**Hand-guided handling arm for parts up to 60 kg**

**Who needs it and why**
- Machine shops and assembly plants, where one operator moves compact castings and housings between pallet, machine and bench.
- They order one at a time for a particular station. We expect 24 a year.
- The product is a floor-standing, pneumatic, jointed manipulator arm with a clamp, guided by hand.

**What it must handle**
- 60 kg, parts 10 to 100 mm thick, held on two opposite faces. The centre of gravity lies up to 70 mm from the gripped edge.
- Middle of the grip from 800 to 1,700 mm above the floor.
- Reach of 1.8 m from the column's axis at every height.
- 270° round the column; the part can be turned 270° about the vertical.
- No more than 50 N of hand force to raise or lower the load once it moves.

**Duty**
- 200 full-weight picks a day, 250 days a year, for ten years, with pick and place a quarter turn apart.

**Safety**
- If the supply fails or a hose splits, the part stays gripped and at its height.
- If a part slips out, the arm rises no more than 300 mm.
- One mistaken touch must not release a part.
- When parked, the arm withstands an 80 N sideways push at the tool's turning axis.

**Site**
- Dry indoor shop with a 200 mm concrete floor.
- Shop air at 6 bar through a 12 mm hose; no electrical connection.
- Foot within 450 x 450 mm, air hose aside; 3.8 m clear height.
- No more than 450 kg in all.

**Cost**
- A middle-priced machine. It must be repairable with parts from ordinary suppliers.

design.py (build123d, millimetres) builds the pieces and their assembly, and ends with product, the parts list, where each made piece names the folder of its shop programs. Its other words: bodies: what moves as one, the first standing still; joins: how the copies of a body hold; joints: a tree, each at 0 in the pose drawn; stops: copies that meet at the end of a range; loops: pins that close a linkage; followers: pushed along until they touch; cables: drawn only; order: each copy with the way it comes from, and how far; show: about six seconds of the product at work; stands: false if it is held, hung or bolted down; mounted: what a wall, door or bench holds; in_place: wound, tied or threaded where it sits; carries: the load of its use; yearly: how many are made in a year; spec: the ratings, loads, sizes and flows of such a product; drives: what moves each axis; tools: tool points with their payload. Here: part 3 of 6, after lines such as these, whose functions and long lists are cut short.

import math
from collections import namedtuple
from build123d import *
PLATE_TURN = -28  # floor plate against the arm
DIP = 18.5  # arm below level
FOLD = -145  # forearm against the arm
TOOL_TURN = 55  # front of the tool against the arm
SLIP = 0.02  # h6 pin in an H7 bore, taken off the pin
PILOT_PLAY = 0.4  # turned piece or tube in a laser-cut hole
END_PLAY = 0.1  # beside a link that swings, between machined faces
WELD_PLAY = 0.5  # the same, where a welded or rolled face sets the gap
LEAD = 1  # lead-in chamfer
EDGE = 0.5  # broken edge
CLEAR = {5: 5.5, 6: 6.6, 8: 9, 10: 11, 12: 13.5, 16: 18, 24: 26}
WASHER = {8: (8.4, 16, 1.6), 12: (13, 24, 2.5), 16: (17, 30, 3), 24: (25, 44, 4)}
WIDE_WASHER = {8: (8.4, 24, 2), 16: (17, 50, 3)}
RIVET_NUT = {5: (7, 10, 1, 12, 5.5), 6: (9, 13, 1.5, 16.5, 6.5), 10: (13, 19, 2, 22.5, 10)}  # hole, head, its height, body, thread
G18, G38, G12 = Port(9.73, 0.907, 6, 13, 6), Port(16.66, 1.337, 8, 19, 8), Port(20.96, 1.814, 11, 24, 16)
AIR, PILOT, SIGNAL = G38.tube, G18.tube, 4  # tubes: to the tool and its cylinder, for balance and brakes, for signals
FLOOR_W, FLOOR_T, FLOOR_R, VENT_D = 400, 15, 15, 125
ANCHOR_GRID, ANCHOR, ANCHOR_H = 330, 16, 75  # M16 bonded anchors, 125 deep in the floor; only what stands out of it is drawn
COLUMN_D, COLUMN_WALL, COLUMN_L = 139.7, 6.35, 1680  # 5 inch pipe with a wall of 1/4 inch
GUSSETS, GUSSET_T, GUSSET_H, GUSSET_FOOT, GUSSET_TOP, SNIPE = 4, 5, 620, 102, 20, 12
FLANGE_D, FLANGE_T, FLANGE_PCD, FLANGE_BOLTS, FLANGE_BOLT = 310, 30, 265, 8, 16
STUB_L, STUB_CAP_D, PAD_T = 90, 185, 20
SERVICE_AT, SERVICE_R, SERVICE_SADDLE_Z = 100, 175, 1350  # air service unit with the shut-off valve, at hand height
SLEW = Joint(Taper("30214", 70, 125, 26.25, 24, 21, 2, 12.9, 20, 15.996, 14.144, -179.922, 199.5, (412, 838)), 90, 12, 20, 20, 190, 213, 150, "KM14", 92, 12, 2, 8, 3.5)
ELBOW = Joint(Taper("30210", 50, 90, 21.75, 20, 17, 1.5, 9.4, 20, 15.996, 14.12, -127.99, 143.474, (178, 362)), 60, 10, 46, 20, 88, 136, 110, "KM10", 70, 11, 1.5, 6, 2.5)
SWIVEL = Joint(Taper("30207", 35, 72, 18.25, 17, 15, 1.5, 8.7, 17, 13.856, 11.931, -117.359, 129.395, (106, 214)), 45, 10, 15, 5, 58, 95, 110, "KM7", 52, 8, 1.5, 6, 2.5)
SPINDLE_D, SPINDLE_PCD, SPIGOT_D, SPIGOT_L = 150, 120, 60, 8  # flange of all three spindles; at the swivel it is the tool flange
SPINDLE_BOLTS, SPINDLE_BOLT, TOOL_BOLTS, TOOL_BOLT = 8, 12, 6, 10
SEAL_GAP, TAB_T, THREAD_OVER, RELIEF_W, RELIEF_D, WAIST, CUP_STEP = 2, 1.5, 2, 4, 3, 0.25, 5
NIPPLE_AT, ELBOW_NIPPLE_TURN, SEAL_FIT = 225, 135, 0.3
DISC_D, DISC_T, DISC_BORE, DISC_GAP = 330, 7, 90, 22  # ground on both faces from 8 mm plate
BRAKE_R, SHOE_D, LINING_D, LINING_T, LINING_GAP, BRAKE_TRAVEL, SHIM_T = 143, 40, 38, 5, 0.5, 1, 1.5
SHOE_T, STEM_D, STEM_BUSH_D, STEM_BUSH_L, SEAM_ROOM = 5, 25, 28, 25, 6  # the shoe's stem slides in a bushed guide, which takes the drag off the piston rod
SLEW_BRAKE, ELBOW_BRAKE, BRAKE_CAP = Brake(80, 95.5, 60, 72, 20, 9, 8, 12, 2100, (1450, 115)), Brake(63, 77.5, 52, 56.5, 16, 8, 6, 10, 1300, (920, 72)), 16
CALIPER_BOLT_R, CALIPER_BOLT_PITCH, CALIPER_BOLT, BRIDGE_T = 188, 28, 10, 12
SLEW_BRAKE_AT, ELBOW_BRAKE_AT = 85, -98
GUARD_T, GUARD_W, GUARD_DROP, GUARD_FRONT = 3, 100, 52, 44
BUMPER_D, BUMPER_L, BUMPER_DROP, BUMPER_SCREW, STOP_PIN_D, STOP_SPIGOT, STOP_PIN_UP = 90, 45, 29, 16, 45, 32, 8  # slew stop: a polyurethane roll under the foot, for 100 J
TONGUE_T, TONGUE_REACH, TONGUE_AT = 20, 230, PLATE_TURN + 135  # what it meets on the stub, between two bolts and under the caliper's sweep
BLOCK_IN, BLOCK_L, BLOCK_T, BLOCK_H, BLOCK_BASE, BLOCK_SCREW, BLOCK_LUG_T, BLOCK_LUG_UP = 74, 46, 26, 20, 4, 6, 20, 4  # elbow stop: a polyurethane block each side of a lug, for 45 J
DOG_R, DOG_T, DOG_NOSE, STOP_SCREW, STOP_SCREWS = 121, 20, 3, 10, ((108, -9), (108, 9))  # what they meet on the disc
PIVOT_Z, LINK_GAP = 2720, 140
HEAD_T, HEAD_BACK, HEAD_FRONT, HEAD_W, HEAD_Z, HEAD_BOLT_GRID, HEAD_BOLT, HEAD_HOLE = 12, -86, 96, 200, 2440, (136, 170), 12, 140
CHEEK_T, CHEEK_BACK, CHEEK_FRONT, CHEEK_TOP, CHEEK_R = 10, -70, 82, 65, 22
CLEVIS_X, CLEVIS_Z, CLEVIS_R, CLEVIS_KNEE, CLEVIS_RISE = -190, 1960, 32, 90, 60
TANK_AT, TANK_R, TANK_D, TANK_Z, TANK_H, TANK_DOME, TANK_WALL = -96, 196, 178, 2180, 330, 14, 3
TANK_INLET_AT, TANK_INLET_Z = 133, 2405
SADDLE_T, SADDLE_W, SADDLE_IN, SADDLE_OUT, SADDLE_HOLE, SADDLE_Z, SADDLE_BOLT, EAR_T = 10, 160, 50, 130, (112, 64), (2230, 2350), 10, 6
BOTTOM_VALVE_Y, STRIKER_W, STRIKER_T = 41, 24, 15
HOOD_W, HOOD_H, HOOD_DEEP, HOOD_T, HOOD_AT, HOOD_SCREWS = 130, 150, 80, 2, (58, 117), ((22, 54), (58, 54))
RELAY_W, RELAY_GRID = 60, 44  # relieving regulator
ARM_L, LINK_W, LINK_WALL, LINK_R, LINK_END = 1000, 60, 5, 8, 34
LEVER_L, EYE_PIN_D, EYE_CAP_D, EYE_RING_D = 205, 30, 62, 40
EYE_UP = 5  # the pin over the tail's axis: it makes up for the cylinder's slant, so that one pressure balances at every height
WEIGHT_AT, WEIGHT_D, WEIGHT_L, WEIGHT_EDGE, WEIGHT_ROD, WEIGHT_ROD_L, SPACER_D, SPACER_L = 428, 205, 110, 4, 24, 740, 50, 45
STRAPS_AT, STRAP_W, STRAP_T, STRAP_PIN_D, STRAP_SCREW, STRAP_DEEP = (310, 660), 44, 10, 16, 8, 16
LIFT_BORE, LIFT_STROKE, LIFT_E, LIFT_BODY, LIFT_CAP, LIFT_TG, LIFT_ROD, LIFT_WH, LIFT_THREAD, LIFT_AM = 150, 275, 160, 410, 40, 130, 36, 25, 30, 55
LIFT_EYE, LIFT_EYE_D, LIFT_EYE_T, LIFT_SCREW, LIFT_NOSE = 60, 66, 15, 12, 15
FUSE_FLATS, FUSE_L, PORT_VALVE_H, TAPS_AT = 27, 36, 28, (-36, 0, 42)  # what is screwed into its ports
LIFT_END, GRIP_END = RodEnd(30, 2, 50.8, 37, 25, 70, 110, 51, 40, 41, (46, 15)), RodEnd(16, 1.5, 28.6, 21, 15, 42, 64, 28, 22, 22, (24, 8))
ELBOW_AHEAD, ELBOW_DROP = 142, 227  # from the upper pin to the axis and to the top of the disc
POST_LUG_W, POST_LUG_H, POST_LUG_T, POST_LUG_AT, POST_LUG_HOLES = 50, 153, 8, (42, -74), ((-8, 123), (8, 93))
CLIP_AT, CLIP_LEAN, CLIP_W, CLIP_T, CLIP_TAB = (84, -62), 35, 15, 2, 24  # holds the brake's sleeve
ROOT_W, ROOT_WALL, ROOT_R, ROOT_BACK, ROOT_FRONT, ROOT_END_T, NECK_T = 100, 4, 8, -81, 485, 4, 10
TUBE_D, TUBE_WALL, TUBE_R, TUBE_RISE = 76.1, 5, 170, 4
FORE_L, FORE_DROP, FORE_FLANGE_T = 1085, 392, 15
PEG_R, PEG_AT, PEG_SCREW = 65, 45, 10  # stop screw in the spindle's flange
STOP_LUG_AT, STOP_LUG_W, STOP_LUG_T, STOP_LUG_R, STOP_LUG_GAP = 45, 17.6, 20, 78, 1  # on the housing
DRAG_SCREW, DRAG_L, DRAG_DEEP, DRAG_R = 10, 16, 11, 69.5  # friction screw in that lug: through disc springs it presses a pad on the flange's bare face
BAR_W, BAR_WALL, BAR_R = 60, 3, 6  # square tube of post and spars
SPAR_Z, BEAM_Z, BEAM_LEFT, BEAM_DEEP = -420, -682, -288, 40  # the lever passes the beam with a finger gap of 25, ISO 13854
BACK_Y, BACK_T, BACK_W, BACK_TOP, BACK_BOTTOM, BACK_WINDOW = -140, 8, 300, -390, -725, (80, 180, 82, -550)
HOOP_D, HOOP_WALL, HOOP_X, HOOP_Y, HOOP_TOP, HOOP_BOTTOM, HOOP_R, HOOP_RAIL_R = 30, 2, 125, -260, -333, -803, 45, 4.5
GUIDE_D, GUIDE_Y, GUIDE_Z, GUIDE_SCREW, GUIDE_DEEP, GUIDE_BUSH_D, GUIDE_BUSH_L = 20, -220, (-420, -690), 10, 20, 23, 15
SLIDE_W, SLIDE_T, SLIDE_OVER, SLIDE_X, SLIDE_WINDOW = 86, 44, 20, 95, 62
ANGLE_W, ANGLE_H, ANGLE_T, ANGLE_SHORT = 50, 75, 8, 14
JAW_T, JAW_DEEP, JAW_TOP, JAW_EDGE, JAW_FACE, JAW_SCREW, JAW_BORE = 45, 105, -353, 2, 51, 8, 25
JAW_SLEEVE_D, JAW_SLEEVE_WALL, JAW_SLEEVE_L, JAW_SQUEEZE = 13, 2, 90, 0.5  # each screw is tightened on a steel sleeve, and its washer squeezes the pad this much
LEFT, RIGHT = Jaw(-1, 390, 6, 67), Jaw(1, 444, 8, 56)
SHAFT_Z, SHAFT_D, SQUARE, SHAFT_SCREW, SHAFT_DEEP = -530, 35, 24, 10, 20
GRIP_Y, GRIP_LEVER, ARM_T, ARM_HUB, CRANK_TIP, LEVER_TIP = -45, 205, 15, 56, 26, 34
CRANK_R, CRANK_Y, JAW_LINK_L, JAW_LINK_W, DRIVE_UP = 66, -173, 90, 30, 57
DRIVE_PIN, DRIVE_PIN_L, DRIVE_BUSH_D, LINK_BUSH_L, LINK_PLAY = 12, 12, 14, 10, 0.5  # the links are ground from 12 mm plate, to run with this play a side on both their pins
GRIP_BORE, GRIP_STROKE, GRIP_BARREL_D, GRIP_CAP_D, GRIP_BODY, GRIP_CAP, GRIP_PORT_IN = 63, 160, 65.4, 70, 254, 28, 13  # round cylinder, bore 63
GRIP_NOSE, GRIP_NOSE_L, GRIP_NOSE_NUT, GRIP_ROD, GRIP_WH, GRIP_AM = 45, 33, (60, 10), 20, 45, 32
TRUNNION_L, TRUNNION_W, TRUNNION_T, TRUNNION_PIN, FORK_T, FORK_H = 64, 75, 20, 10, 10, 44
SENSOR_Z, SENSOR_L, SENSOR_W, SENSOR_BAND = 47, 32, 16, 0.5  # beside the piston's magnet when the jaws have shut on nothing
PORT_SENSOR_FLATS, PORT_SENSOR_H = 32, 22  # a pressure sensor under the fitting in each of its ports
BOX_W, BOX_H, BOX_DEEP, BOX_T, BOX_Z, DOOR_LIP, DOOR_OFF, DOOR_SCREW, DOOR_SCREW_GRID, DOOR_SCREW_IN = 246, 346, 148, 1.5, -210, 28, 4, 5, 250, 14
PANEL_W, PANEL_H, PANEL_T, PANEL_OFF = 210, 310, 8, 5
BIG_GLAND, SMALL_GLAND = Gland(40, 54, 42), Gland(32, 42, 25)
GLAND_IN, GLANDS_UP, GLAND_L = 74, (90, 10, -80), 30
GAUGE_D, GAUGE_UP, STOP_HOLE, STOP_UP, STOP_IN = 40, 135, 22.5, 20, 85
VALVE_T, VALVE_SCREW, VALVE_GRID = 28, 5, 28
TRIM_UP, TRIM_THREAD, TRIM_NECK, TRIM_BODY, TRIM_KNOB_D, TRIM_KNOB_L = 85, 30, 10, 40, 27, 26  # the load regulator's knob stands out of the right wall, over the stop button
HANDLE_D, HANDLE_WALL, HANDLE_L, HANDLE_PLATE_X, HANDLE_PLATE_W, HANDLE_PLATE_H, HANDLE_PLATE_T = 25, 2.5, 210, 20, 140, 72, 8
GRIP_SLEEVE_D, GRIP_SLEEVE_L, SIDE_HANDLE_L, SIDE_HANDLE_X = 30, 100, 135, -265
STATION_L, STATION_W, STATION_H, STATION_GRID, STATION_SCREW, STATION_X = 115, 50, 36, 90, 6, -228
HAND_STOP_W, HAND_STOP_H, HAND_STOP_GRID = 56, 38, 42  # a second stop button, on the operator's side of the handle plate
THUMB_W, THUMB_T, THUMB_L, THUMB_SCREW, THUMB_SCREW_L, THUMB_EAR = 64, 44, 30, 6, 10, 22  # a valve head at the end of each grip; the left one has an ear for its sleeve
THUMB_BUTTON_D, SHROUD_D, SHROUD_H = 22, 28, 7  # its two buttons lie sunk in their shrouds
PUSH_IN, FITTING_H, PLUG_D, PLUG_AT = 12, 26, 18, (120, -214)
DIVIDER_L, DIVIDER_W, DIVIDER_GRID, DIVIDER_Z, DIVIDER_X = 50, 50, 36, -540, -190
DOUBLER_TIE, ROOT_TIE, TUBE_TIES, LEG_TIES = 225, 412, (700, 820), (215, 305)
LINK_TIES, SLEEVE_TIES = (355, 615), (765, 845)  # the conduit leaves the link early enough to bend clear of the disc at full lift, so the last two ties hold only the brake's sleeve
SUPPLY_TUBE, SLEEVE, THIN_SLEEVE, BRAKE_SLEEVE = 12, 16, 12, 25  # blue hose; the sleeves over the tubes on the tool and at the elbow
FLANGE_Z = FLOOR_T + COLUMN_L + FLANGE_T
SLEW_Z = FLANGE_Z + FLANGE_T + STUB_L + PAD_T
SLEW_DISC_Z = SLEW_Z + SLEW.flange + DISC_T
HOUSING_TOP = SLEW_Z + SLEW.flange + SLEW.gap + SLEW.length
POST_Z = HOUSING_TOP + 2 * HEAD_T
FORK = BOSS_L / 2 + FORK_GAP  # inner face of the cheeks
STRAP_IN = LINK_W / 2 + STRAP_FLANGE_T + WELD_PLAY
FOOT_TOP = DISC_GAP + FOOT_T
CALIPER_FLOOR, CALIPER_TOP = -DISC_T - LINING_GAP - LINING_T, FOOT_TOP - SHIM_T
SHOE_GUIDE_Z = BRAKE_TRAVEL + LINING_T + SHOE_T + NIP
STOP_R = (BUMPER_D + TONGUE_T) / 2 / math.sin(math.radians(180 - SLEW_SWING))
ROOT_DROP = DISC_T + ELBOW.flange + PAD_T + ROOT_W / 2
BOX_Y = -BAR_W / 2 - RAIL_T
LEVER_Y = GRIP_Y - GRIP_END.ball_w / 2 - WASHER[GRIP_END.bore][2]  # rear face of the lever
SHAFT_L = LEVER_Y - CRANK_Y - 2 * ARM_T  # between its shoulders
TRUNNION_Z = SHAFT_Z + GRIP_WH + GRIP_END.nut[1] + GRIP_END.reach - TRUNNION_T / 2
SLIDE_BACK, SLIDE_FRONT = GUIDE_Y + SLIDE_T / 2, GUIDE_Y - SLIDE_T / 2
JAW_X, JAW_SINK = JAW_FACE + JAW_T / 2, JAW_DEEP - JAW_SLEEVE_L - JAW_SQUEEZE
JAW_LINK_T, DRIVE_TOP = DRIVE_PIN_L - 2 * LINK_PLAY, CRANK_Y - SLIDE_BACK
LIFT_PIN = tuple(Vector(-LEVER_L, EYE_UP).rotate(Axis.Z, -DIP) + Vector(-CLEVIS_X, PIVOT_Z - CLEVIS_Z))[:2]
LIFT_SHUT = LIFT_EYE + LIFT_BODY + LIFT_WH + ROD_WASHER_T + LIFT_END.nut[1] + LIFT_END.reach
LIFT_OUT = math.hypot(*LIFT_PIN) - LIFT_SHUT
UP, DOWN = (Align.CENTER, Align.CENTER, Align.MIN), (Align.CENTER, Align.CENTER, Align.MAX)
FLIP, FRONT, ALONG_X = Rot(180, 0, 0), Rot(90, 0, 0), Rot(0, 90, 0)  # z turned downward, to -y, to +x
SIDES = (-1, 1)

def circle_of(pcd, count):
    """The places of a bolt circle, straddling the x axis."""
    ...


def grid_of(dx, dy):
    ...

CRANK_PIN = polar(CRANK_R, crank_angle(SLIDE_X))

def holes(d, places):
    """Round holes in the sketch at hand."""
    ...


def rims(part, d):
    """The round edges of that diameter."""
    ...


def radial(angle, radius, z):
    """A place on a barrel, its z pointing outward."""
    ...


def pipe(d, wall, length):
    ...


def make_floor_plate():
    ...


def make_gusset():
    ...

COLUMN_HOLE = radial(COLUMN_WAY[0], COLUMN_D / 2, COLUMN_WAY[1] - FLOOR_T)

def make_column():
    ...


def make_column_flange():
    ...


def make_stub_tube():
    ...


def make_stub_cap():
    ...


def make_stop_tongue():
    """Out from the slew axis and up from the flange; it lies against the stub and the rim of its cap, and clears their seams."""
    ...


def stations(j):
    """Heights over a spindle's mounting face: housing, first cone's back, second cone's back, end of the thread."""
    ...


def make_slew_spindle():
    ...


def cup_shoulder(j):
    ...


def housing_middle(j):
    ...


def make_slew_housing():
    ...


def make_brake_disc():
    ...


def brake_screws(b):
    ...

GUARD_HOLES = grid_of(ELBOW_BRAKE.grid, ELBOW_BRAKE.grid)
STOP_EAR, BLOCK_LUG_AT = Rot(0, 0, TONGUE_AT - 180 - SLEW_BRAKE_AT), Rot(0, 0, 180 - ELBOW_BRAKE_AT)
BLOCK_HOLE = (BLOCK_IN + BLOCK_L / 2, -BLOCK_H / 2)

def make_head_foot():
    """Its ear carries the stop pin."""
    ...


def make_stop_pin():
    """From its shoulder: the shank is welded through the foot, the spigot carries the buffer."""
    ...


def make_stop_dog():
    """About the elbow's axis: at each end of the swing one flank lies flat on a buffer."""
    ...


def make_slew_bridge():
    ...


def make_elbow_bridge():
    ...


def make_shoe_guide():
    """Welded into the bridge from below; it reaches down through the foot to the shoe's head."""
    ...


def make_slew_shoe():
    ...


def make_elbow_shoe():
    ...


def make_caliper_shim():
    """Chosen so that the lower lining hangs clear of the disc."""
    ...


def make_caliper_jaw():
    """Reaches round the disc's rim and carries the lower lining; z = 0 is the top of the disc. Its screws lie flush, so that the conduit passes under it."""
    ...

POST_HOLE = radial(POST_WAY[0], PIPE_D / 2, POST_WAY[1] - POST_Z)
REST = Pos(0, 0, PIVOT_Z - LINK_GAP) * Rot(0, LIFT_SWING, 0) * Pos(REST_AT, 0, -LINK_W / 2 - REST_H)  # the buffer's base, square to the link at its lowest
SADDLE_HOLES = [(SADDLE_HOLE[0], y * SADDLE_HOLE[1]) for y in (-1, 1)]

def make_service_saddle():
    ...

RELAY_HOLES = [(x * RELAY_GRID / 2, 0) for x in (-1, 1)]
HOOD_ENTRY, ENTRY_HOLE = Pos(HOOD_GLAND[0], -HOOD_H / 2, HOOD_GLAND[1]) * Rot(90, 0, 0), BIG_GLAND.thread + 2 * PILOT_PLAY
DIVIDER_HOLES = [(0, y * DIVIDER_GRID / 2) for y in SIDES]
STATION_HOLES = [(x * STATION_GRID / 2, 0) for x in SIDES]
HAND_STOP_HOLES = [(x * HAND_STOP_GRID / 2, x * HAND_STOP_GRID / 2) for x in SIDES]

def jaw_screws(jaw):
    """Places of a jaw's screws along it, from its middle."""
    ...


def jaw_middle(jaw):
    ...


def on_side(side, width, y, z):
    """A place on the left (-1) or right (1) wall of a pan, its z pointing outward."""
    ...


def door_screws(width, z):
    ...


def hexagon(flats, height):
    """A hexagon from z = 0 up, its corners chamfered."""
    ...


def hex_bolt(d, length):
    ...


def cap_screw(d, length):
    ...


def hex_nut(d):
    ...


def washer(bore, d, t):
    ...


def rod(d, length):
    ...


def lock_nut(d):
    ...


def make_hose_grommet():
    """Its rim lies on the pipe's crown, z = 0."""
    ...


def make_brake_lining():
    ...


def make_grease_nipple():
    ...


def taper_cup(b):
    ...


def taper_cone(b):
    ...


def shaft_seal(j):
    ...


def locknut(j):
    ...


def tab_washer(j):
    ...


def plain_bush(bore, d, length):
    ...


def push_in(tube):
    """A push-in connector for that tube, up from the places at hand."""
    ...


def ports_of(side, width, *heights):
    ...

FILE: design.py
LIFT_PORTS = ports_of(270, LIFT_E, LIFT_BODY - LIFT_CAP / 2, LIFT_CAP / 2)
LIFT_TAPS = [(p, Pos(x, 0, 0) * radial(90, LIFT_E / 2, LIFT_BODY - LIFT_CAP / 2)) for p, x in zip((G18, G18, G38), TAPS_AT)]
GRIP_PORTS = ports_of(180, GRIP_CAP_D, GRIP_BODY - GRIP_PORT_IN, GRIP_PORT_IN)


def brake_port(b):
    return radial(90, b.side / 2, BRAKE_CAP / 2)


def make_lift_cylinder():
    """Rear face on z = 0, rod upward."""
    with BuildPart() as body:
        for z in (0, LIFT_BODY - LIFT_CAP):
            with BuildSketch(Plane.XY.offset(z)):
                RectangleRounded(LIFT_E, LIFT_E, 14)
            extrude(amount=LIFT_CAP)
        Cylinder(LIFT_BORE / 2 + 4, LIFT_BODY, align=UP)
        with Locations(*grid_of(LIFT_TG, LIFT_TG)):
            Cylinder(7, LIFT_BODY, align=UP)
            Cylinder(LIFT_SCREW / 2, 2 * LIFT_SCREW, align=UP, mode=Mode.SUBTRACT)
        with Locations((0, 0, LIFT_BODY)):
            Cylinder(LIFT_ROD, LIFT_NOSE, align=UP)
        with Locations((0, 0, LIFT_CAP)):
            Cylinder(LIFT_BORE / 2, LIFT_BODY - 2 * LIFT_CAP, align=UP, mode=Mode.SUBTRACT)
            Cylinder(LIFT_ROD / 2 + END_PLAY, LIFT_BODY, align=UP, mode=Mode.SUBTRACT)
        with Locations(*LIFT_PORTS):
            Cylinder(G12.d / 2, G12.deep + 4, align=DOWN, mode=Mode.SUBTRACT)
        for p, place in LIFT_TAPS:
            with Locations(place):
                Cylinder(p.d / 2, p.deep + 2, align=DOWN, mode=Mode.SUBTRACT)
    return body.part


def make_lift_rod():
    """Drawn fully in, in the cylinder's coordinates."""
    with BuildPart() as part:
        with Locations((0, 0, LIFT_CAP + END_PLAY)):
            Cylinder(LIFT_BORE / 2 - END_PLAY, LIFT_BODY - 2 * LIFT_CAP - LIFT_STROKE - 2 * END_PLAY, align=UP)
            Cylinder(LIFT_ROD / 2, LIFT_BODY + LIFT_WH - LIFT_CAP - END_PLAY, align=UP)
        with Locations((0, 0, LIFT_BODY + LIFT_WH)):
            Cylinder(LIFT_THREAD / 2, LIFT_AM, align=UP)
    return part.part


def make_rear_eye():
    """The lift cylinder's swivel flange, about its pin."""
    with BuildPart() as eye:
        with BuildSketch(Plane.XY.offset(LIFT_EYE)):
            RectangleRounded(LIFT_E, LIFT_E, 14)
            holes(CLEAR[LIFT_SCREW], grid_of(LIFT_TG, LIFT_TG))
        extrude(amount=-LIFT_EYE_T)
        with BuildSketch(Plane.XZ):
            Circle(LIFT_EYE_D / 2)
            Polygon((LIFT_EYE_D / 2, 0), (0.8 * LIFT_EYE_D, LIFT_EYE), (-0.8 * LIFT_EYE_D, LIFT_EYE), (-LIFT_EYE_D / 2, 0), align=None)
            Circle(EYE_RING_D / 2 + SLIP, mode=Mode.SUBTRACT)
        extrude(amount=LINK_W / 2 - WELD_PLAY, both=True)
    return eye.part


def make_grip_cylinder():
    """Front face on z = 0, rod downward; a nut on its threaded nose holds it."""
    with BuildPart() as body:
        Cylinder(GRIP_BARREL_D / 2, GRIP_BODY, align=UP)
        with Locations((0, 0, 0), (0, 0, GRIP_BODY - GRIP_CAP)):
            Cylinder(GRIP_CAP_D / 2, GRIP_CAP, align=UP)
        chamfer(rims(body, GRIP_CAP_D), LEAD)
        Cylinder(GRIP_NOSE / 2, GRIP_NOSE_L, align=DOWN)
        with Locations((0, 0, GRIP_BODY - GRIP_CAP)):
            Cylinder(GRIP_BORE / 2, GRIP_BODY - 2 * GRIP_CAP, align=DOWN, mode=Mode.SUBTRACT)
            Cylinder(GRIP_ROD / 2 + END_PLAY, GRIP_BODY + GRIP_NOSE_L, align=DOWN, mode=Mode.SUBTRACT)
        with Locations(*GRIP_PORTS):
            Cylinder(G38.d / 2, G38.deep + 2, align=DOWN, mode=Mode.SUBTRACT)
    return body.part


def make_grip_rod():
    with BuildPart() as part:
        with Locations((0, 0, GRIP_BODY - GRIP_CAP - END_PLAY)):
            Cylinder(GRIP_BORE / 2 - END_PLAY, GRIP_BODY - 2 * GRIP_CAP - GRIP_STROKE - 2 * END_PLAY, align=DOWN)
            Cylinder(GRIP_ROD / 2, GRIP_BODY - GRIP_CAP + GRIP_WH - END_PLAY, align=DOWN)
        with Locations((0, 0, -GRIP_WH)):
            Cylinder(GRIP_END.bore / 2, GRIP_AM, align=DOWN)
    return part.part


def brake_cylinder(b):
    """Front face on z = 0, rod downward; springs push the rod out, and air in the front port draws it back."""
    with BuildPart() as body:
        for z, side, height in ((0, b.side, BRAKE_CAP), (BRAKE_CAP, b.side - 1, b.length - 2 * BRAKE_CAP), (b.length - BRAKE_CAP, b.side, BRAKE_CAP)):
            with BuildSketch(Plane.XY.offset(z)):
                RectangleRounded(side, side, 8)
            extrude(amount=height)
        with Locations(*grid_of(b.grid, b.grid)):
            Hole(CLEAR[b.screw] / 2)
        Cylinder(b.rod / 2 + END_PLAY, b.length - BRAKE_CAP, align=UP, mode=Mode.SUBTRACT)
        with Locations(brake_port(b)):
            Cylinder(G18.d / 2, G18.deep + 2, align=DOWN, mode=Mode.SUBTRACT)
    return body.part


def brake_rod(b):
    with BuildPart() as part:
        with Locations((0, 0, -b.out)):
            Cylinder(b.rod / 2, b.length - BRAKE_CAP + b.out, align=UP)
            Cylinder(b.thread / 2, b.thread + RELIEF_W + 2, align=UP, mode=Mode.SUBTRACT)
    return part.part


def ear(z):
    """The section of a mounting ear that lies on a saddle."""
    with BuildSketch(Plane.XY.offset(z + SADDLE_T)) as section:
        with Locations((SADDLE_HOLE[0] + 12, 0)):
            RectangleRounded(52, SADDLE_W - 4, 8)
        holes(CLEAR[SADDLE_BOLT], SADDLE_HOLES)
    return section.sketch


TANK_PORTS = [Pos(TANK_R, 0, TANK_Z + TANK_H), Pos(TANK_R, 0, TANK_Z) * Rot(180, 0, 0)]
TANK_INLET = Pos(TANK_R, 0, 0) * radial(TANK_INLET_AT, TANK_D / 2 - LEAD, TANK_INLET_Z)


def make_reservoir():
    """7 litres, with dished ends, a G1/2 boss in each, a push-in inlet in the side, and two ears; about the slew axis. Its relief valve is not drawn"""
    with BuildPart() as tank:
        with Locations((TANK_R, 0, TANK_Z + TANK_H / 2)):
            Cylinder(TANK_D / 2, TANK_H - 2 * TANK_WALL)
        fillet(rims(tank, TANK_D), TANK_DOME)
        for z in SADDLE_Z:
            extrude(ear(z), amount=EAR_T)
        with Locations((TANK_R, 0, TANK_Z + TANK_H / 2)):
            Cylinder(TANK_D / 2 - TANK_WALL, TANK_H - 2 * TANK_DOME, mode=Mode.SUBTRACT)
        with Locations(*TANK_PORTS):
            Cylinder(16, TANK_DOME, align=DOWN)
            Cylinder(G12.d / 2, TANK_DOME, align=DOWN, mode=Mode.SUBTRACT)
        with Locations(TANK_INLET):
            push_in(G12.tube)
            Cylinder(G12.tube / 3, TANK_DOME, mode=Mode.SUBTRACT)
    return tank.part


def make_drain_cock():
    with BuildPart() as cock:
        Cylinder(G12.d / 2, G12.deep, align=DOWN)
        add(hexagon(G12.flats, 42))
        Cylinder(6, 75, align=UP)
        with Locations(radial(90, G12.flats / 2, 22)):
            Box(26, 9, 12, align=UP)
    return cock.part


def make_supply_plug():
    """Quick-coupling plug with a hose tail, from the tail's end."""
    with BuildPart() as plug:
        with BuildSketch(Plane.XZ):
            Polygon((3.6, 0), (PLUG_D / 2, 0), (PLUG_D / 2, 26), (6, 28), (6, 34), (4.6, 35), (4.6, 38), (6, 39), (6, 42), (5, 43), (5, 48), (3.6, 48), align=None)
        revolve(axis=Axis.Z)
    return plug.part


SERVICE_Z = SERVICE_SADDLE_Z + SADDLE_T + 30
SERVICE_PORTS = [Pos(SERVICE_R, 70, SERVICE_Z) * Rot(-90, 0, 0), Pos(SERVICE_R, -70, SERVICE_Z) * Rot(90, 0, 0)]


def make_service_unit():
    """Non-return valve, shut-off valve and filter-regulator with bowl and gauge on their bracket; about the slew axis."""
    with BuildPart() as unit:
        extrude(ear(SERVICE_SADDLE_Z), amount=EAR_T)
        with Locations((SERVICE_R, 0, SERVICE_Z)):
            Box(60, 140, 60)
        fillet(unit.edges().filter_by(Axis.Y).group_by(Axis.Z)[-1], 6)
        with Locations((SERVICE_R, -25, SERVICE_Z)):
            Cylinder(26, 140, align=DOWN)
            Cylinder(6, 160, align=DOWN)
            Cylinder(21, 85, align=UP)
        with Locations((SERVICE_R, 42, SERVICE_Z)):
            Cylinder(16, 55, align=UP)
        with Locations(Pos(SERVICE_R, -25, SERVICE_Z) * Rot(0, 90, 0)):
            Cylinder(21, 52, align=UP)
        for port, tube in zip(SERVICE_PORTS, (SUPPLY_TUBE, G12.tube)):
            with Locations(port):
                push_in(tube)
    return unit.part


RELAY_PORTS = [Pos(x, y, 36) for x, y in ((16, -14), (-16, -14), (-14, 14), (14, 14))]  # in, out, pilot, and air for the tool


def make_relay_valve():
    """Pilot-operated relieving regulator; its ports face the hood's open side."""
    with BuildPart() as valve:
        Box(RELAY_W, RELAY_W, 36, align=UP)
        with Locations(Pos(0, 0, 18) * Rot(-90, 0, 0)):
            Cylinder(17, 62, align=UP)
        for port, tube in zip(RELAY_PORTS, (G12.tube, G12.tube, PILOT, AIR)):
            with Locations(port):
                push_in(tube)
        with Locations(*RELAY_HOLES):
            Cylinder(STATION_SCREW / 2, 2 * STATION_SCREW, align=UP, mode=Mode.SUBTRACT)
    return valve.part


EXHAUST_Z = sum(y for _, y in POST_LUG_HOLES) / 2 + 15
EXHAUST_PORTS = [Pos(20, EXHAUST_Z - 25, -10) * Rot(0, 90, 0), Pos(0, EXHAUST_Z + 12, -10) * Rot(-90, 0, 0)]


def make_exhaust_valve():
    """Quick-exhaust valve of the elbow brake, behind its lug."""
    with BuildPart() as valve:
        with Locations((0, EXHAUST_Z - 14)):
            Box(40, 52, 20, align=DOWN)
        with Locations(*EXHAUST_PORTS):
            push_in(G18.tube)
        with Locations(*POST_LUG_HOLES):
            Cylinder(STATION_SCREW / 2, 2 * STATION_SCREW, align=DOWN, mode=Mode.SUBTRACT)
    return valve.part


def panel_valve(length, width, ports, knob=0):
    """A valve on the box's panel: two screws through it, push-in ports on its top, and a regulator's knob if it has one."""
    with BuildPart() as valve:
        with BuildSketch():
            RectangleRounded(length, width, 3)
            holes(CLEAR[VALVE_SCREW], [(x * VALVE_GRID / 2, 0) for x in (-1, 1)])
        extrude(amount=VALVE_T)
        if knob:
            with Locations((0, width / 4, VALVE_T)):
                Cylinder(width / 5, knob, align=UP)
        for x, y, tube in ports.values():
            with Locations((x, y, VALVE_T)):
                push_in(tube)
    return valve.part


def signal_ports(*names):
    """Up to six ports for signal tubes, in two rows."""
    return {name: (x, y, SIGNAL) for name, (x, y) in zip(names, ((-13, 11), (13, 11), (0, -11), (-13, -11), (13, -11), (0, 11)))}


MANIFOLD_PORTS = {"in": (-62, 0, AIR), "grip": (-46, 0, AIR), "empty": (-30, 0, PILOT), "loaded": (30, 0, PILOT), "brakes": (46, 0, PILOT), "stop": (62, 0, SIGNAL)}
REGULATOR_PORTS = {"in": (-12, -19, PILOT), "out": (12, -19, PILOT)}
THROTTLE_PORTS = {"in": (-12, -11, PILOT), "out": (12, 11, PILOT)}
SELECTOR_PORTS = {"empty": (-14, 15, PILOT), "out": (0, 15, PILOT), "loaded": (14, 15, PILOT), "signal air": (-14, -15, SIGNAL), "take": (0, -15, SIGNAL), "hold": (14, -15, SIGNAL), "reset": (0, 0, SIGNAL)}
BRAKE_VALVE_PORTS = {"in": (12, 15, PILOT), "slew": (-12, 15, PILOT), "elbow": (-12, -15, PILOT), "pilot": (12, -15, SIGNAL)}
GRIP_VALVE_PORTS = {"in": (-62, 0, AIR), "shut": (-46, 0, AIR), "open": (-30, 0, AIR), "open pilot": (30, 0, SIGNAL), "shut pilot": (46, 0, SIGNAL), "open pilot tap": (62, 0, SIGNAL)}
TWO_HAND_PORTS = {"left": (-28, 9, SIGNAL), "right": (-28, -9, SIGNAL), "out": (28, 9, SIGNAL), "second out": (28, -9, SIGNAL)}
SIGNAL_MANIFOLD_PORTS = signal_ports("in", "hands", "lock", "selector", "sensors")
MONITOR_PORTS, SHUTTLE_PORTS, GATE_PORTS = signal_ports("in", "out"), signal_ports("one", "other", "out"), signal_ports("in", "out", "pilot")
NOT_GATE_PORTS, SLIP_GATE_PORTS = signal_ports("in", "out", "pilot", "pilot tap"), signal_ports("in tap", "out", "pilot", "pilot tap", "in")
ALARM_PORTS, CATCH_PORTS = signal_ports("one", "other", "out", "one tap"), signal_ports("in", "out", "set", "dump", "alarm", "clear")
TRIM_PORTS = {"in": (-9, -9, PILOT), "out": (-9, 9, PILOT), "gauge": (9, 0, SIGNAL)}
STOP_PORTS = [Pos(0, y, -34 + PUSH_IN) * Rot(180, 0, 0) for y in (-5, 5)]
DIVIDER_INLET = Pos(DIVIDER_L / 2, 0, STATION_H / 2) * Rot(0, 90, 0)
DIVIDER_OUTLETS = [Pos(-DIVIDER_L / 2, y * DIVIDER_W / 4, STATION_H / 2) * Rot(0, -90, 0) for y in (-1, 1)]
DIVIDER_BRANCHES = [Pos(x * DIVIDER_L / 4, 0, STATION_H) for x in SIDES]


def make_conduit_divider():
    """Takes a conduit at one end, two sleeves at the other and two thin ones on top."""
    with BuildPart() as divider:
        with BuildSketch():
            RectangleRounded(DIVIDER_L, DIVIDER_W, 1.5)
            holes(CLEAR[STATION_SCREW], DIVIDER_HOLES)
        extrude(amount=STATION_H)
        with Locations(DIVIDER_INLET):
            push_in(SMALL_GLAND.conduit)
        with Locations(*DIVIDER_OUTLETS):
            push_in(SLEEVE)
        with Locations(*DIVIDER_BRANCHES):
            push_in(THIN_SLEEVE)
            Hole(THIN_SLEEVE / 2 - 1, STATION_H / 2)
        with Locations((0, 0, STATION_H / 2)):
            Box(DIVIDER_L, SMALL_GLAND.conduit - 4, SLEEVE, mode=Mode.SUBTRACT)
    return divider.part


def gland_bore(g):
    return min(g.conduit, g.thread) - 6


def gland(g):
    """Conduit fitting: the wall's outside is z = 0."""
    with BuildPart() as part:
        add(hexagon(g.body - 4, 6))
        Cylinder(g.body / 2 - 2, GLAND_L, align=UP)
        with Locations((0, 0, GLAND_L)):
            Cylinder(g.body / 2, GLAND_L / 2, align=DOWN)
        Cylinder(g.thread / 2, 12, align=DOWN)
        Hole(gland_bore(g) / 2)
        with Locations((0, 0, 8)):
            Cylinder(g.conduit / 2 + END_PLAY, GLAND_L, align=UP, mode=Mode.SUBTRACT)
    return part.part


def make_load_regulator():
    """Panel-mounted: the wall's inside is z = 0, and the body with its ports stands on it."""
    with BuildPart() as regulator:
        with BuildSketch():
            RectangleRounded(TRIM_BODY, TRIM_BODY, 3)
        extrude(amount=TRIM_BODY)
        Cylinder(TRIM_THREAD / 2, TRIM_NECK, align=DOWN)
        Cylinder(TRIM_KNOB_D / 2, TRIM_NECK + TRIM_KNOB_L, align=DOWN)
        fillet(regulator.edges().sort_by(Axis.Z)[0], 3)
        for x, y, tube in TRIM_PORTS.values():
            with Locations((x, y, TRIM_BODY)):
                push_in(tube)
    return regulator.part


def make_gauge():
    with BuildPart() as gauge:
        Cylinder(GAUGE_D / 2, 12, align=UP)
        fillet(gauge.edges().sort_by(Axis.Z)[-1], 2)
        with Locations((0, 0, 12)):
            Cylinder(GAUGE_D / 2 - 3, 1, align=DOWN, mode=Mode.SUBTRACT)
        Cylinder(G18.d / 2, 16, align=DOWN)
        with Locations((0, 0, -6)):
            Cylinder(SIGNAL / 2 + END_PLAY, 10, align=DOWN, mode=Mode.SUBTRACT)
    return gauge.part


def make_stop_button():
    """Latching mushroom valve: the wall's outside is z = 0."""
    with BuildPart() as button:
        Cylinder(15, 10, align=UP)
        Cylinder(9, 22, align=UP)
        with Locations((0, 0, 22)):
            Cylinder(20, 12, align=UP)
        fillet(button.edges().sort_by(Axis.Z)[-1], 6)
        Cylinder(11, 34, align=DOWN)
        with Locations(*STOP_PORTS):
            Cylinder(SIGNAL / 2 + END_PLAY, PUSH_IN, align=UP, mode=Mode.SUBTRACT)
    return button.part


HAND_STOP_PORT = Pos(0, HAND_STOP_W / 2, HAND_STOP_H / 2) * Rot(-90, 0, 0)


def make_hand_stop():
    """Latching mushroom valve in a box of its own."""
    with BuildPart() as button:
        with BuildSketch():
            RectangleRounded(HAND_STOP_W, HAND_STOP_W, 6)
            holes(CLEAR[STATION_SCREW], HAND_STOP_HOLES)
        extrude(amount=HAND_STOP_H)
        Cylinder(11, HAND_STOP_H + 14, align=UP)
        with Locations((0, 0, HAND_STOP_H + 14)):
            Cylinder(20, 12, align=UP)
        fillet(button.edges().sort_by(Axis.Z)[-1], 6)
        with Locations(HAND_STOP_PORT):
            push_in(THIN_SLEEVE)
    return button.part


STATION_PORT = Pos(STATION_L / 2, 0, STATION_H / 2) * Rot(0, 90, 0)


def make_brake_lever_valve():
    """Its lever stays where it is put, at "park" or at "free"; a silencer stands in each exhaust port."""
    with BuildPart() as block:
        with BuildSketch():
            RectangleRounded(STATION_L, STATION_W, 6)
            holes(CLEAR[STATION_SCREW], STATION_HOLES)
        extrude(amount=STATION_H)
        with Locations((-21, 0, STATION_H), (21, 0, STATION_H)):
            add(hexagon(FUSE_FLATS, 10))
            Cylinder(12, 20, align=UP)
        with Locations(STATION_PORT):
            push_in(SLEEVE)
        with Locations(Pos(2 - STATION_L / 2, 0, STATION_H / 2) * Rot(0, -80, 0)):
            Cylinder(4, 24, align=UP)
            with Locations((0, 0, 24)):
                Sphere(16)
    return block.part


THUMB_SCREW_SEAT = radial(270, THUMB_T / 2, -THUMB_L / 2)
LEFT_THUMB_PORT = Pos(-(THUMB_W + THUMB_EAR) / 2, 0, 0) * radial(90, THUMB_T / 2, -THUMB_L / 2)
RIGHT_THUMB_PORT = radial(0, THUMB_W / 2, -THUMB_L / 2)
FOOT_PORTS = [Pos(-THUMB_W / 2 + 8, y, -THUMB_L) * FLIP for y in (-6, 6)]


def thumb_valves(ear, tube_ports):
    """Slides over a handle and ends at its grip, z = 0; a set screw holds it, and its buttons face +y."""
    with BuildPart() as head:
        with BuildSketch():
            with Locations((-ear / 2, 0)):
                RectangleRounded(THUMB_W + ear, THUMB_T, 1.5)
            holes(HANDLE_D + PILOT_PLAY, [(0, 0)])
        extrude(amount=-THUMB_L)
        with Locations(*[Pos(side * THUMB_W / 4, 0, 0) * radial(90, THUMB_T / 2, -THUMB_L / 2) for side in SIDES]):
            add(washer(THUMB_BUTTON_D + 2 * EDGE, SHROUD_D, SHROUD_H))
            Cylinder(THUMB_BUTTON_D / 2, SHROUD_H - LEAD, align=UP)
        with Locations(THUMB_SCREW_SEAT):
            Cylinder(THUMB_SCREW / 2, THUMB_T / 2, align=DOWN, mode=Mode.SUBTRACT)
        for place, tube in tube_ports:
            with Locations(place):
                push_in(tube)
    return head.part


def make_left_hand_valves():
    return thumb_valves(THUMB_EAR, [(LEFT_THUMB_PORT, THIN_SLEEVE)])


def make_right_hand_valves():
    """The air for its second button goes out to the foot valve and comes back."""
    return thumb_valves(0, [(RIGHT_THUMB_PORT, SLEEVE), *((port, SIGNAL) for port in FOOT_PORTS)])


def make_hand_grip():
    with BuildPart() as grip:
        Cylinder(GRIP_SLEEVE_D / 2, GRIP_SLEEVE_L, align=DOWN)
        fillet(rims(grip, GRIP_SLEEVE_D), 2)
        Hole(0.97 * HANDLE_D / 2)
    return grip.part


def make_handle_plug():
    with BuildPart() as plug:
        Cylinder(HANDLE_D / 2, HANDLE_WALL, align=DOWN)
        add(pipe(1.05 * (HANDLE_D - 2 * HANDLE_WALL), HANDLE_WALL, 10))
    return plug.part


HANDLE_WAYS = [Pos(0, y, 0) for y in (-4.5, 4.5)]

def make_handle_grommet():
    with BuildPart() as grommet:
        add(make_handle_plug())
        with Locations(*HANDLE_WAYS):
            Hole(SIGNAL / 2 + END_PLAY)
    return grommet.part


def tube_plug(width, wall, r, depth=None):
    """It holds by ribs 0.5 over the bore, drawn here at the bore's size"""
    depth = depth or width
    with BuildPart() as plug:
        with BuildSketch():
            RectangleRounded(width, depth, r)
        extrude(amount=wall)
        with BuildSketch():
            RectangleRounded(width - 2 * wall, depth - 2 * wall, r - wall)
            Rectangle(width - 4 * wall, depth - 4 * wall, mode=Mode.SUBTRACT)
        extrude(amount=-8)
    return plug.part


# ================================================================ Places


def at(frame, places, z=0, turn=Pos()):
    return [frame * Pos(x, y, z) * turn for x, y in places]


def outward(frames, y):
    """At each frame a place on the near and on the far side, z pointing outward."""
    return [frame * Pos(0, side * y, 0) * Rot(-90 * side, 0, 0) for frame in frames for side in SIDES]


def plates(frame, inner, t):
    """Two upright plates, the near one first."""
    return [frame * Pos(0, y, 0) * FRONT for y in (-inner, inner + t)]


def bearings(j, axis):
    housing_z, _, _, _ = stations(j)
    return [axis * Pos(0, 0, housing_z + cup_shoulder(j)) * FLIP, axis * Pos(0, 0, housing_z + j.span)]


BASE = Rot(0, 0, PLATE_TURN)
SLEW_AXIS = Pos(0, 0, SLEW_Z)
PIVOT = Pos(0, 0, PIVOT_Z)
UPPER, LOWER = PIVOT * Rot(0, DIP, 0), PIVOT * Pos(0, 0, -LINK_GAP) * Rot(0, DIP, 0)
PIVOTS = [link * Pos(x, 0, 0) for x in (0, ARM_L) for link in (UPPER, LOWER)]
STRAP_PINS = [link * Pos(x, 0, 0) for x in STRAPS_AT for link in (UPPER, LOWER)]
STRAPS = [place for pin_at in STRAP_PINS[::2] for place in plates(pin_at * Rot(0, 90 - DIP, 0), STRAP_IN, STRAP_T)]
WEIGHTS, CLEVIS = UPPER * Pos(-WEIGHT_AT, 0, 0), Pos(CLEVIS_X, 0, CLEVIS_Z)
EYE_PINS = [CLEVIS, UPPER * Pos(-LEVER_L, 0, EYE_UP)]
LIFT = CLEVIS * Rot(0, math.degrees(math.atan2(*LIFT_PIN)), 0)
LIFT_BARREL, LIFT_TOP = LIFT * Pos(0, 0, LIFT_EYE), LIFT * Pos(0, 0, LIFT_SHUT + LIFT_OUT)
ROD_SHOULDER = LIFT_BARREL * Pos(0, 0, LIFT_BODY + LIFT_WH + LIFT_OUT)
TANK, SERVICE = Rot(0, 0, TANK_AT), Rot(0, 0, SERVICE_AT)
GROMMETS = [Pos(0, 0, FLOOR_T) * COLUMN_HOLE, Pos(0, 0, POST_Z) * POST_HOLE]
HEAD_JOINTS, HEAD_BOLTS = (HOUSING_TOP + HEAD_T, HEAD_Z), grid_of(*HEAD_BOLT_GRID)
SADDLES = [TANK * Pos(0, 0, z) for z in SADDLE_Z] + [SERVICE * Pos(0, 0, SERVICE_SADDLE_Z)]
HOOD = PIVOT * Pos(HOOD_AT[0], FORK + CHEEK_T, HOOD_AT[1]) * Rot(0, 0, 180) * FRONT
RELAY = HOOD * Pos(0, 0, HOOD_T)
TIP = PIVOTS[2] * Rot(0, -DIP, 0)
ELBOW_DISC = TIP * Pos(ELBOW_AHEAD, 0, -ELBOW_DROP)
VALVE_LUG = ELBOW_DISC * Pos(*POST_LUG_AT, FOOT_TOP) * FRONT
BRAKES = [Pos(0, 0, SLEW_DISC_Z) * Rot(0, 0, SLEW_BRAKE_AT), ELBOW_DISC * Rot(0, 0, ELBOW_BRAKE_AT)]
BRAKE_CYLINDERS = [brake * Pos(BRAKE_R, 0, FOOT_TOP + BRIDGE_T) for brake in BRAKES]
SHOE_GUIDES = [brake * Pos(BRAKE_R, 0, SHOE_GUIDE_Z) for brake in BRAKES]
GUARD = BRAKE_CYLINDERS[1] * Pos(0, 0, ELBOW_BRAKE.length + GUARD_T) * FLIP
BUMPER = BRAKES[0] * STOP_EAR * Pos(STOP_R, 0, -BUMPER_DROP) * FLIP
BLOCK_LUG = BRAKES[1] * BLOCK_LUG_AT * Pos(0, 0, DISC_GAP)
BLOCKS = outward([BLOCK_LUG * Pos(BLOCK_HOLE[0], 0, BLOCK_HOLE[1])], BLOCK_LUG_T / 2)
CLIP = TIP * Pos(CLIP_AT[0], -FORK - CHEEK_T, CLIP_AT[1]) * Rot(0, CLIP_LEAN, 0)
FOREARM = ELBOW_DISC * Rot(0, 0, FOLD) * Pos(0, 0, -ROOT_DROP)
ELBOW_AXIS = FOREARM * Pos(0, 0, ROOT_W / 2 + PAD_T)
DISCS = [SLEW_AXIS * Pos(0, 0, SLEW.flange), ELBOW_AXIS * Pos(0, 0, ELBOW.flange)]
TUBE = FOREARM * Pos(0, 0, TUBE_RISE)
BEND = TUBE * Pos(FORE_L - TUBE_R, 0, -TUBE_R)
WRIST = TUBE * Pos(FORE_L, 0, -FORE_DROP - FORE_FLANGE_T) * Rot(0, 0, PEG_AT)
SWIVEL_AXIS = WRIST * FLIP
TOOL = WRIST * Pos(0, 0, -stations(SWIVEL)[0] - SWIVEL.length) * Rot(0, 0, TOOL_TURN - FOLD - PEG_AT)
HOUSINGS = [Pos(0, 0, SLEW_Z + stations(SLEW)[0]), ELBOW_DISC * Pos(0, 0, ELBOW.gap - DISC_T) * Rot(0, 0, ELBOW_NIPPLE_TURN), TOOL * Pos(0, 0, SWIVEL.length) * Rot(0, 180, 0)]
NIPPLES = [place * radial(NIPPLE_AT, j.barrel / 2, housing_middle(j)) for place, j in zip(HOUSINGS, (SLEW, ELBOW, SWIVEL))]
STOP_LUG = HOUSINGS[2] * Rot(0, 0, STOP_LUG_AT) * Pos(0, 0, STOP_LUG_GAP - SWIVEL.gap)
DRAG = STOP_LUG * Pos(DRAG_R, 0, -STOP_LUG_GAP)
SHAFT = TOOL * Pos(0, LEVER_Y - ARM_T - SHAFT_L / 2, SHAFT_Z)
CRANK = TOOL * Pos(0, CRANK_Y, SHAFT_Z)
CRANK_PINS = [CRANK * Pos(side * CRANK_PIN[0], 0, side * CRANK_PIN[1]) for side in SIDES]
SLIDE_PINS = [TOOL * Pos(side * SLIDE_X, SLIDE_BACK, SHAFT_Z + side * DRIVE_UP) * Rot(-90, 0, 0) for side in SIDES]
LINK_SLOPE = math.degrees(math.atan2(DRIVE_UP - CRANK_PIN[1], SLIDE_X - CRANK_PIN[0]))
JAW_LINKS = [place * Pos(0, -LINK_PLAY, 0) * FRONT * Rot(0, 0, LINK_SLOPE + turn) for place, turn in zip(CRANK_PINS, (180, 0))]
LINK_BUSHES = [link * Pos(0, 0, (JAW_LINK_T - LINK_BUSH_L) / 2) for link in JAW_LINKS]
CARRIERS = [TOOL * Pos(jaw.side * (JAW_FACE + JAW_T + ANGLE_T), SLIDE_FRONT, jaw_middle(jaw)) * FRONT * Rot(0, 0, turn) for jaw, turn in ((LEFT, 0), (RIGHT, 180))]
JAWS = [TOOL * Pos(jaw.side * JAW_X, SLIDE_FRONT - ANGLE_T, jaw_middle(jaw)) * FRONT * Rot(0, 0, 90) for jaw in (LEFT, RIGHT)]
JAW_SEATS = [frame * Pos(x, 0, JAW_SLEEVE_L) for frame, jaw in zip(JAWS, (LEFT, RIGHT)) for x in jaw_screws(jaw)]
GUIDES = [TOOL * Pos(0, GUIDE_Y, z) * Rot(0, 0, -90) for z in GUIDE_Z]
TRUNNION = TOOL * Pos(-GRIP_LEVER, GRIP_Y, TRUNNION_Z)
FORK_PADS = [TOOL * on_side(-1, BAR_W, GRIP_Y - (TRUNNION_W + FORK_T) / 2, SPAR_Z) * Rot(0, 0, 90), TOOL * on_side(-1, BAR_W, 0, TRUNNION_Z)]
GRIP_BARREL, GRIP_EYE = TRUNNION * Pos(0, 0, TRUNNION_T / 2), TOOL * Pos(-GRIP_LEVER, GRIP_Y, SHAFT_Z)
POST, BEAM = TOOL * ALONG_X, TOOL * Pos(0, BACK_Y + BEAM_DEEP / 2, BEAM_Z)
ON_RIVET_NUTS = Pos(0, 0, RIVET_NUT[STATION_SCREW][2])
HOOP_RAIL = TOOL * Pos(0, HOOP_Y, HOOP_BOTTOM - HOOP_D / 2)
HANDLE_PLATE = HOOP_RAIL * Pos(HANDLE_PLATE_X + HANDLE_PLATE_W / 2, HANDLE_PLATE_T / 2, -(HOOP_D + HANDLE_PLATE_H) / 2) * FRONT
HANDLES = [HOOP_RAIL * Pos(HANDLE_PLATE_X + HANDLE_PLATE_W + HANDLE_D / 2, 0, -HOOP_D / 2) * FLIP, BEAM * Pos(SIDE_HANDLE_X, BEAM_DEEP / 2, 0) * Rot(-90, 0, 0)]
HANDLE_ENDS = [place * Pos(0, 0, length) * Rot(0, 0, 180) for place, length in zip(HANDLES, (HANDLE_L, SIDE_HANDLE_L))]
THUMBS = [end * Pos(0, 0, -GRIP_SLEEVE_L) for end in HANDLE_ENDS]
STATION = BEAM * Pos(STATION_X, 0, -BAR_W / 2) * FLIP * ON_RIVET_NUTS
HAND_STOP, JAW_SENSOR = HANDLE_PLATE * FLIP, GRIP_BARREL * Pos(0, 0, SENSOR_Z)
BOX = TOOL * Pos(0, BOX_Y, BOX_Z) * FRONT
DOOR = BOX * Pos(0, 0, BOX_DEEP + DOOR_OFF) * Rot(0, 180, 0)
PANEL = BOX * Pos(0, 0, BOX_T + PANEL_OFF + PANEL_T)
GLANDS, HOOD_GLAND_AT = [BOX * on_side(-1, BOX_W, up, GLAND_IN) for up in GLANDS_UP], HOOD * HOOD_ENTRY
DIVIDERS = [TOOL * Pos(-BAR_W / 2, 0, DIVIDER_Z) * Rot(0, -90, 0) * ON_RIVET_NUTS, BEAM * Pos(DIVIDER_X, -BEAM_DEEP / 2, 0) * FRONT * Rot(0, 0, 90) * ON_RIVET_NUTS]
PLUG = BASE * Pos(*PLUG_AT, PLUG_D / 2) * ALONG_X
DOOR_SCREWS = [BOX * place for place in door_screws(BOX_W, BOX_DEEP - DOOR_SCREW_IN)]
STOP_BUTTON, GAUGE = BOX * on_side(1, BOX_W, STOP_UP, STOP_IN), DOOR * Pos(0, GAUGE_UP, 0) * FLIP
INSIDE_WALL = Pos(0, 0, -BOX_T) * FLIP
TRIM = BOX * on_side(1, BOX_W, TRIM_UP, STOP_IN)
FUSES = [LIFT_BARREL * LIFT_PORTS[0], TANK * TANK_PORTS[0] * Rot(0, 0, -90)]
LIFT_LOCK, TANK_ELBOW = (fuse * Pos(0, 0, FUSE_L) for fuse in FUSES)
LOWERING_AT, RELEASE_LOCK_AT, DUMP_AT = (LIFT_BARREL * place * Rot(0, 0, -90) for _, place in LIFT_TAPS)
VENT_LOCK = LIFT_BARREL * LIFT_PORTS[1]
BOTTOM_VALVE, FOOT_VALVE = REST * Pos(0, BOTTOM_VALVE_Y, 0), HANDLE_ENDS[0] * Rot(0, 0, 90)
CLAMP_SENSOR, STALL_SENSOR = (GRIP_BARREL * port * Rot(0, 0, turn) for port, turn in zip(GRIP_PORTS, (0, 180)))
GRIP_FITTINGS = [sensor * Pos(0, 0, PORT_SENSOR_H) for sensor in (CLAMP_SENSOR, STALL_SENSOR)]
BRAKE_ELBOWS = [place * brake_port(b) * Rot(0, 0, 180) for place, b in zip(BRAKE_CYLINDERS, (SLEW_BRAKE, ELBOW_BRAKE))]
LYING = ALONG_X * Rot(0, 0, 90)  # a tie round a level tube, the conduit on top
TIES_ON_LINK, TIES_ON_SLEEVE = ([LOWER * Pos(x, 0, 0) * LYING * Rot(0, 0, 180) for x in row] for row in (LINK_TIES, SLEEVE_TIES))
TIES_ON_ROOT = [FOREARM * Pos(x, 0, 0) * LYING for x in (DOUBLER_TIE, ROOT_TIE)]
TIES_ON_TUBE = [*[TUBE * Pos(x, 0, 0) * LYING for x in TUBE_TIES], BEND * Rot(0, 45, 0) * Pos(0, 0, TUBE_R) * LYING, *[TUBE * Pos(FORE_L, 0, -z) * Rot(0, 90, 0) * LYING for z in LEG_TIES]]


if __name__ == "__main__":
    def many(places, shape):
        return [place * shape for place in places]

    assembly = Compound(children=[
        BASE * make_floor_plate(),  # Floor plate-1
        *many(at(BASE, grid_of(ANCHOR_GRID, ANCHOR_GRID), ANCHOR_H), rod(ANCHOR, ANCHOR_H)),  # Anchor stud
        *many(at(BASE, grid_of(ANCHOR_GRID, ANCHOR_GRID), FLOOR_T), washer(*WASHER[ANCHOR])),  # Anchor washer
        *many(at(BASE, grid_of(ANCHOR_GRID, ANCHOR_GRID), FLOOR_T + WASHER[ANCHOR][2]), hex_nut(ANCHOR)),  # Anchor nut
        Pos(0, 0, FLOOR_T) * make_column(),  # Column-1
        SADDLES[2] * make_service_saddle(),  # Service saddle-1
        *many(GROMMETS, make_hose_grommet()),  # Hose grommet
        *many([BASE * Rot(0, 0, k * 360 / GUSSETS) * Pos(COLUMN_D / 2, GUSSET_T / 2, FLOOR_T) * FRONT for k in range(GUSSETS)], make_gusset()),  # Gusset
        *many([BASE * Pos(0, 0, z) for z in (FLANGE_Z - FLANGE_T, FLANGE_Z)], make_column_flange()),  # Column flange
        *many(at(BASE, circle_of(FLANGE_PCD, FLANGE_BOLTS), FLANGE_Z + FLANGE_T), hex_bolt(FLANGE_BOLT, 90)),  # Flange bolt
        *many(at(BASE, circle_of(FLANGE_PCD, FLANGE_BOLTS), FLANGE_Z - FLANGE_T, FLIP), lock_nut(FLANGE_BOLT)),  # Flange nut
        Pos(0, 0, FLANGE_Z + FLANGE_T) * make_stub_tube(),  # Stub tube-1
        SLEW_AXIS * Pos(0, 0, -PAD_T) * make_stub_cap(),  # Stub cap-1
        Rot(0, 0, TONGUE_AT) * Pos(0, TONGUE_T / 2, FLANGE_Z + FLANGE_T) * FRONT * make_stop_tongue(),  # Stop tongue-1
        SLEW_AXIS * make_slew_spindle(),  # Slew spindle-1
        *many(DISCS, make_brake_disc()),  # Brake disc
        DISCS[1] * Pos(0, 0, DISC_T) * make_stop_dog(),  # Stop dog-1
        *many(at(DISCS[1], STOP_SCREWS, 0, FLIP), cap_screw(STOP_SCREW, 25)),  # Stop screw
        *many(at(DISCS[0], circle_of(SPINDLE_PCD, SPINDLE_BOLTS), DISC_T), hex_bolt(SPINDLE_BOLT, 45)),  # Slew bolt
        *many(bearings(SLEW, SLEW_AXIS), taper_cone(SLEW.bearing)),  # Slew cone
        *many(bearings(SLEW, SLEW_AXIS), taper_cup(SLEW.bearing)),  # Slew cup
        HOUSINGS[0] * shaft_seal(SLEW),  # Slew seal-1
        SLEW_AXIS * Pos(0, 0, stations(SLEW)[2]) * tab_washer(SLEW),  # Slew tab washer-1
        SLEW_AXIS * Pos(0, 0, stations(SLEW)[2] + TAB_T) * locknut(SLEW),  # Slew locknut-1
        HOUSINGS[0] * make_slew_housing(),  # Slew housing-1
        *many(NIPPLES, make_grease_nipple()),  # Grease nipple
        BRAKES[0] * Pos(0, 0, DISC_GAP) * make_head_foot(),  # Head foot-1
        BUMPER * make_stop_pin(),  # Stop pin-1
        BUMPER * washer(0.98 * STOP_SPIGOT, BUMPER_D, BUMPER_L),  # Stop buffer-1
        BUMPER * Pos(0, 0, BUMPER_L) * washer(*WIDE_WASHER[BUMPER_SCREW]),  # Buffer washer-1
        BUMPER * Pos(0, 0, BUMPER_L + WIDE_WASHER[BUMPER_SCREW][2]) * hex_bolt(BUMPER_SCREW, 25),  # Buffer screw-1
        BRAKES[0] * Pos(0, 0, FOOT_TOP) * make_slew_bridge(),  # Slew bridge-1
        BRAKES[1] * Pos(0, 0, FOOT_TOP) * make_elbow_bridge(),  # Elbow bridge-1
        *many(SHOE_GUIDES, make_shoe_guide()),  # Shoe guide
        *many([guide * Pos(0, 0, EDGE) for guide in SHOE_GUIDES], plain_bush(STEM_D, STEM_BUSH_D, STEM_BUSH_L)),  # Shoe bush
        BRAKE_CYLINDERS[0] * brake_cylinder(SLEW_BRAKE),  # Slew brake cylinder-1
        BRAKE_CYLINDERS[1] * brake_cylinder(ELBOW_BRAKE),  # Elbow brake cylinder-1
        BRAKE_CYLINDERS[0] * brake_rod(SLEW_BRAKE),  # Slew brake rod-1
        BRAKE_CYLINDERS[1] * brake_rod(ELBOW_BRAKE),  # Elbow brake rod-1
        *many(at(BRAKES[0], brake_screws(SLEW_BRAKE), FOOT_TOP + BRIDGE_T + SLEW_BRAKE.length), cap_screw(SLEW_BRAKE.screw, 70)),  # Slew brake screw
        *many(at(GUARD, GUARD_HOLES, 0, FLIP), cap_screw(ELBOW_BRAKE.screw, 65)),  # Elbow brake screw
        BRAKE_CYLINDERS[0] * Pos(0, 0, -SLEW_BRAKE.out) * make_slew_shoe(),  # Slew shoe-1
        BRAKE_CYLINDERS[1] * Pos(0, 0, -ELBOW_BRAKE.out) * make_elbow_shoe(),  # Elbow shoe-1
        *many([brake * Pos(BRAKE_R, 0, z) for z in (BRAKE_TRAVEL + LINING_T, CALIPER_FLOOR + LINING_T) for brake in BRAKES], make_brake_lining()),  # Brake lining
        *many(BRAKES, make_caliper_jaw()),  # Caliper jaw
        *many([brake * Pos(0, 0, CALIPER_TOP) for brake in BRAKES], make_caliper_shim()),  # Caliper shim
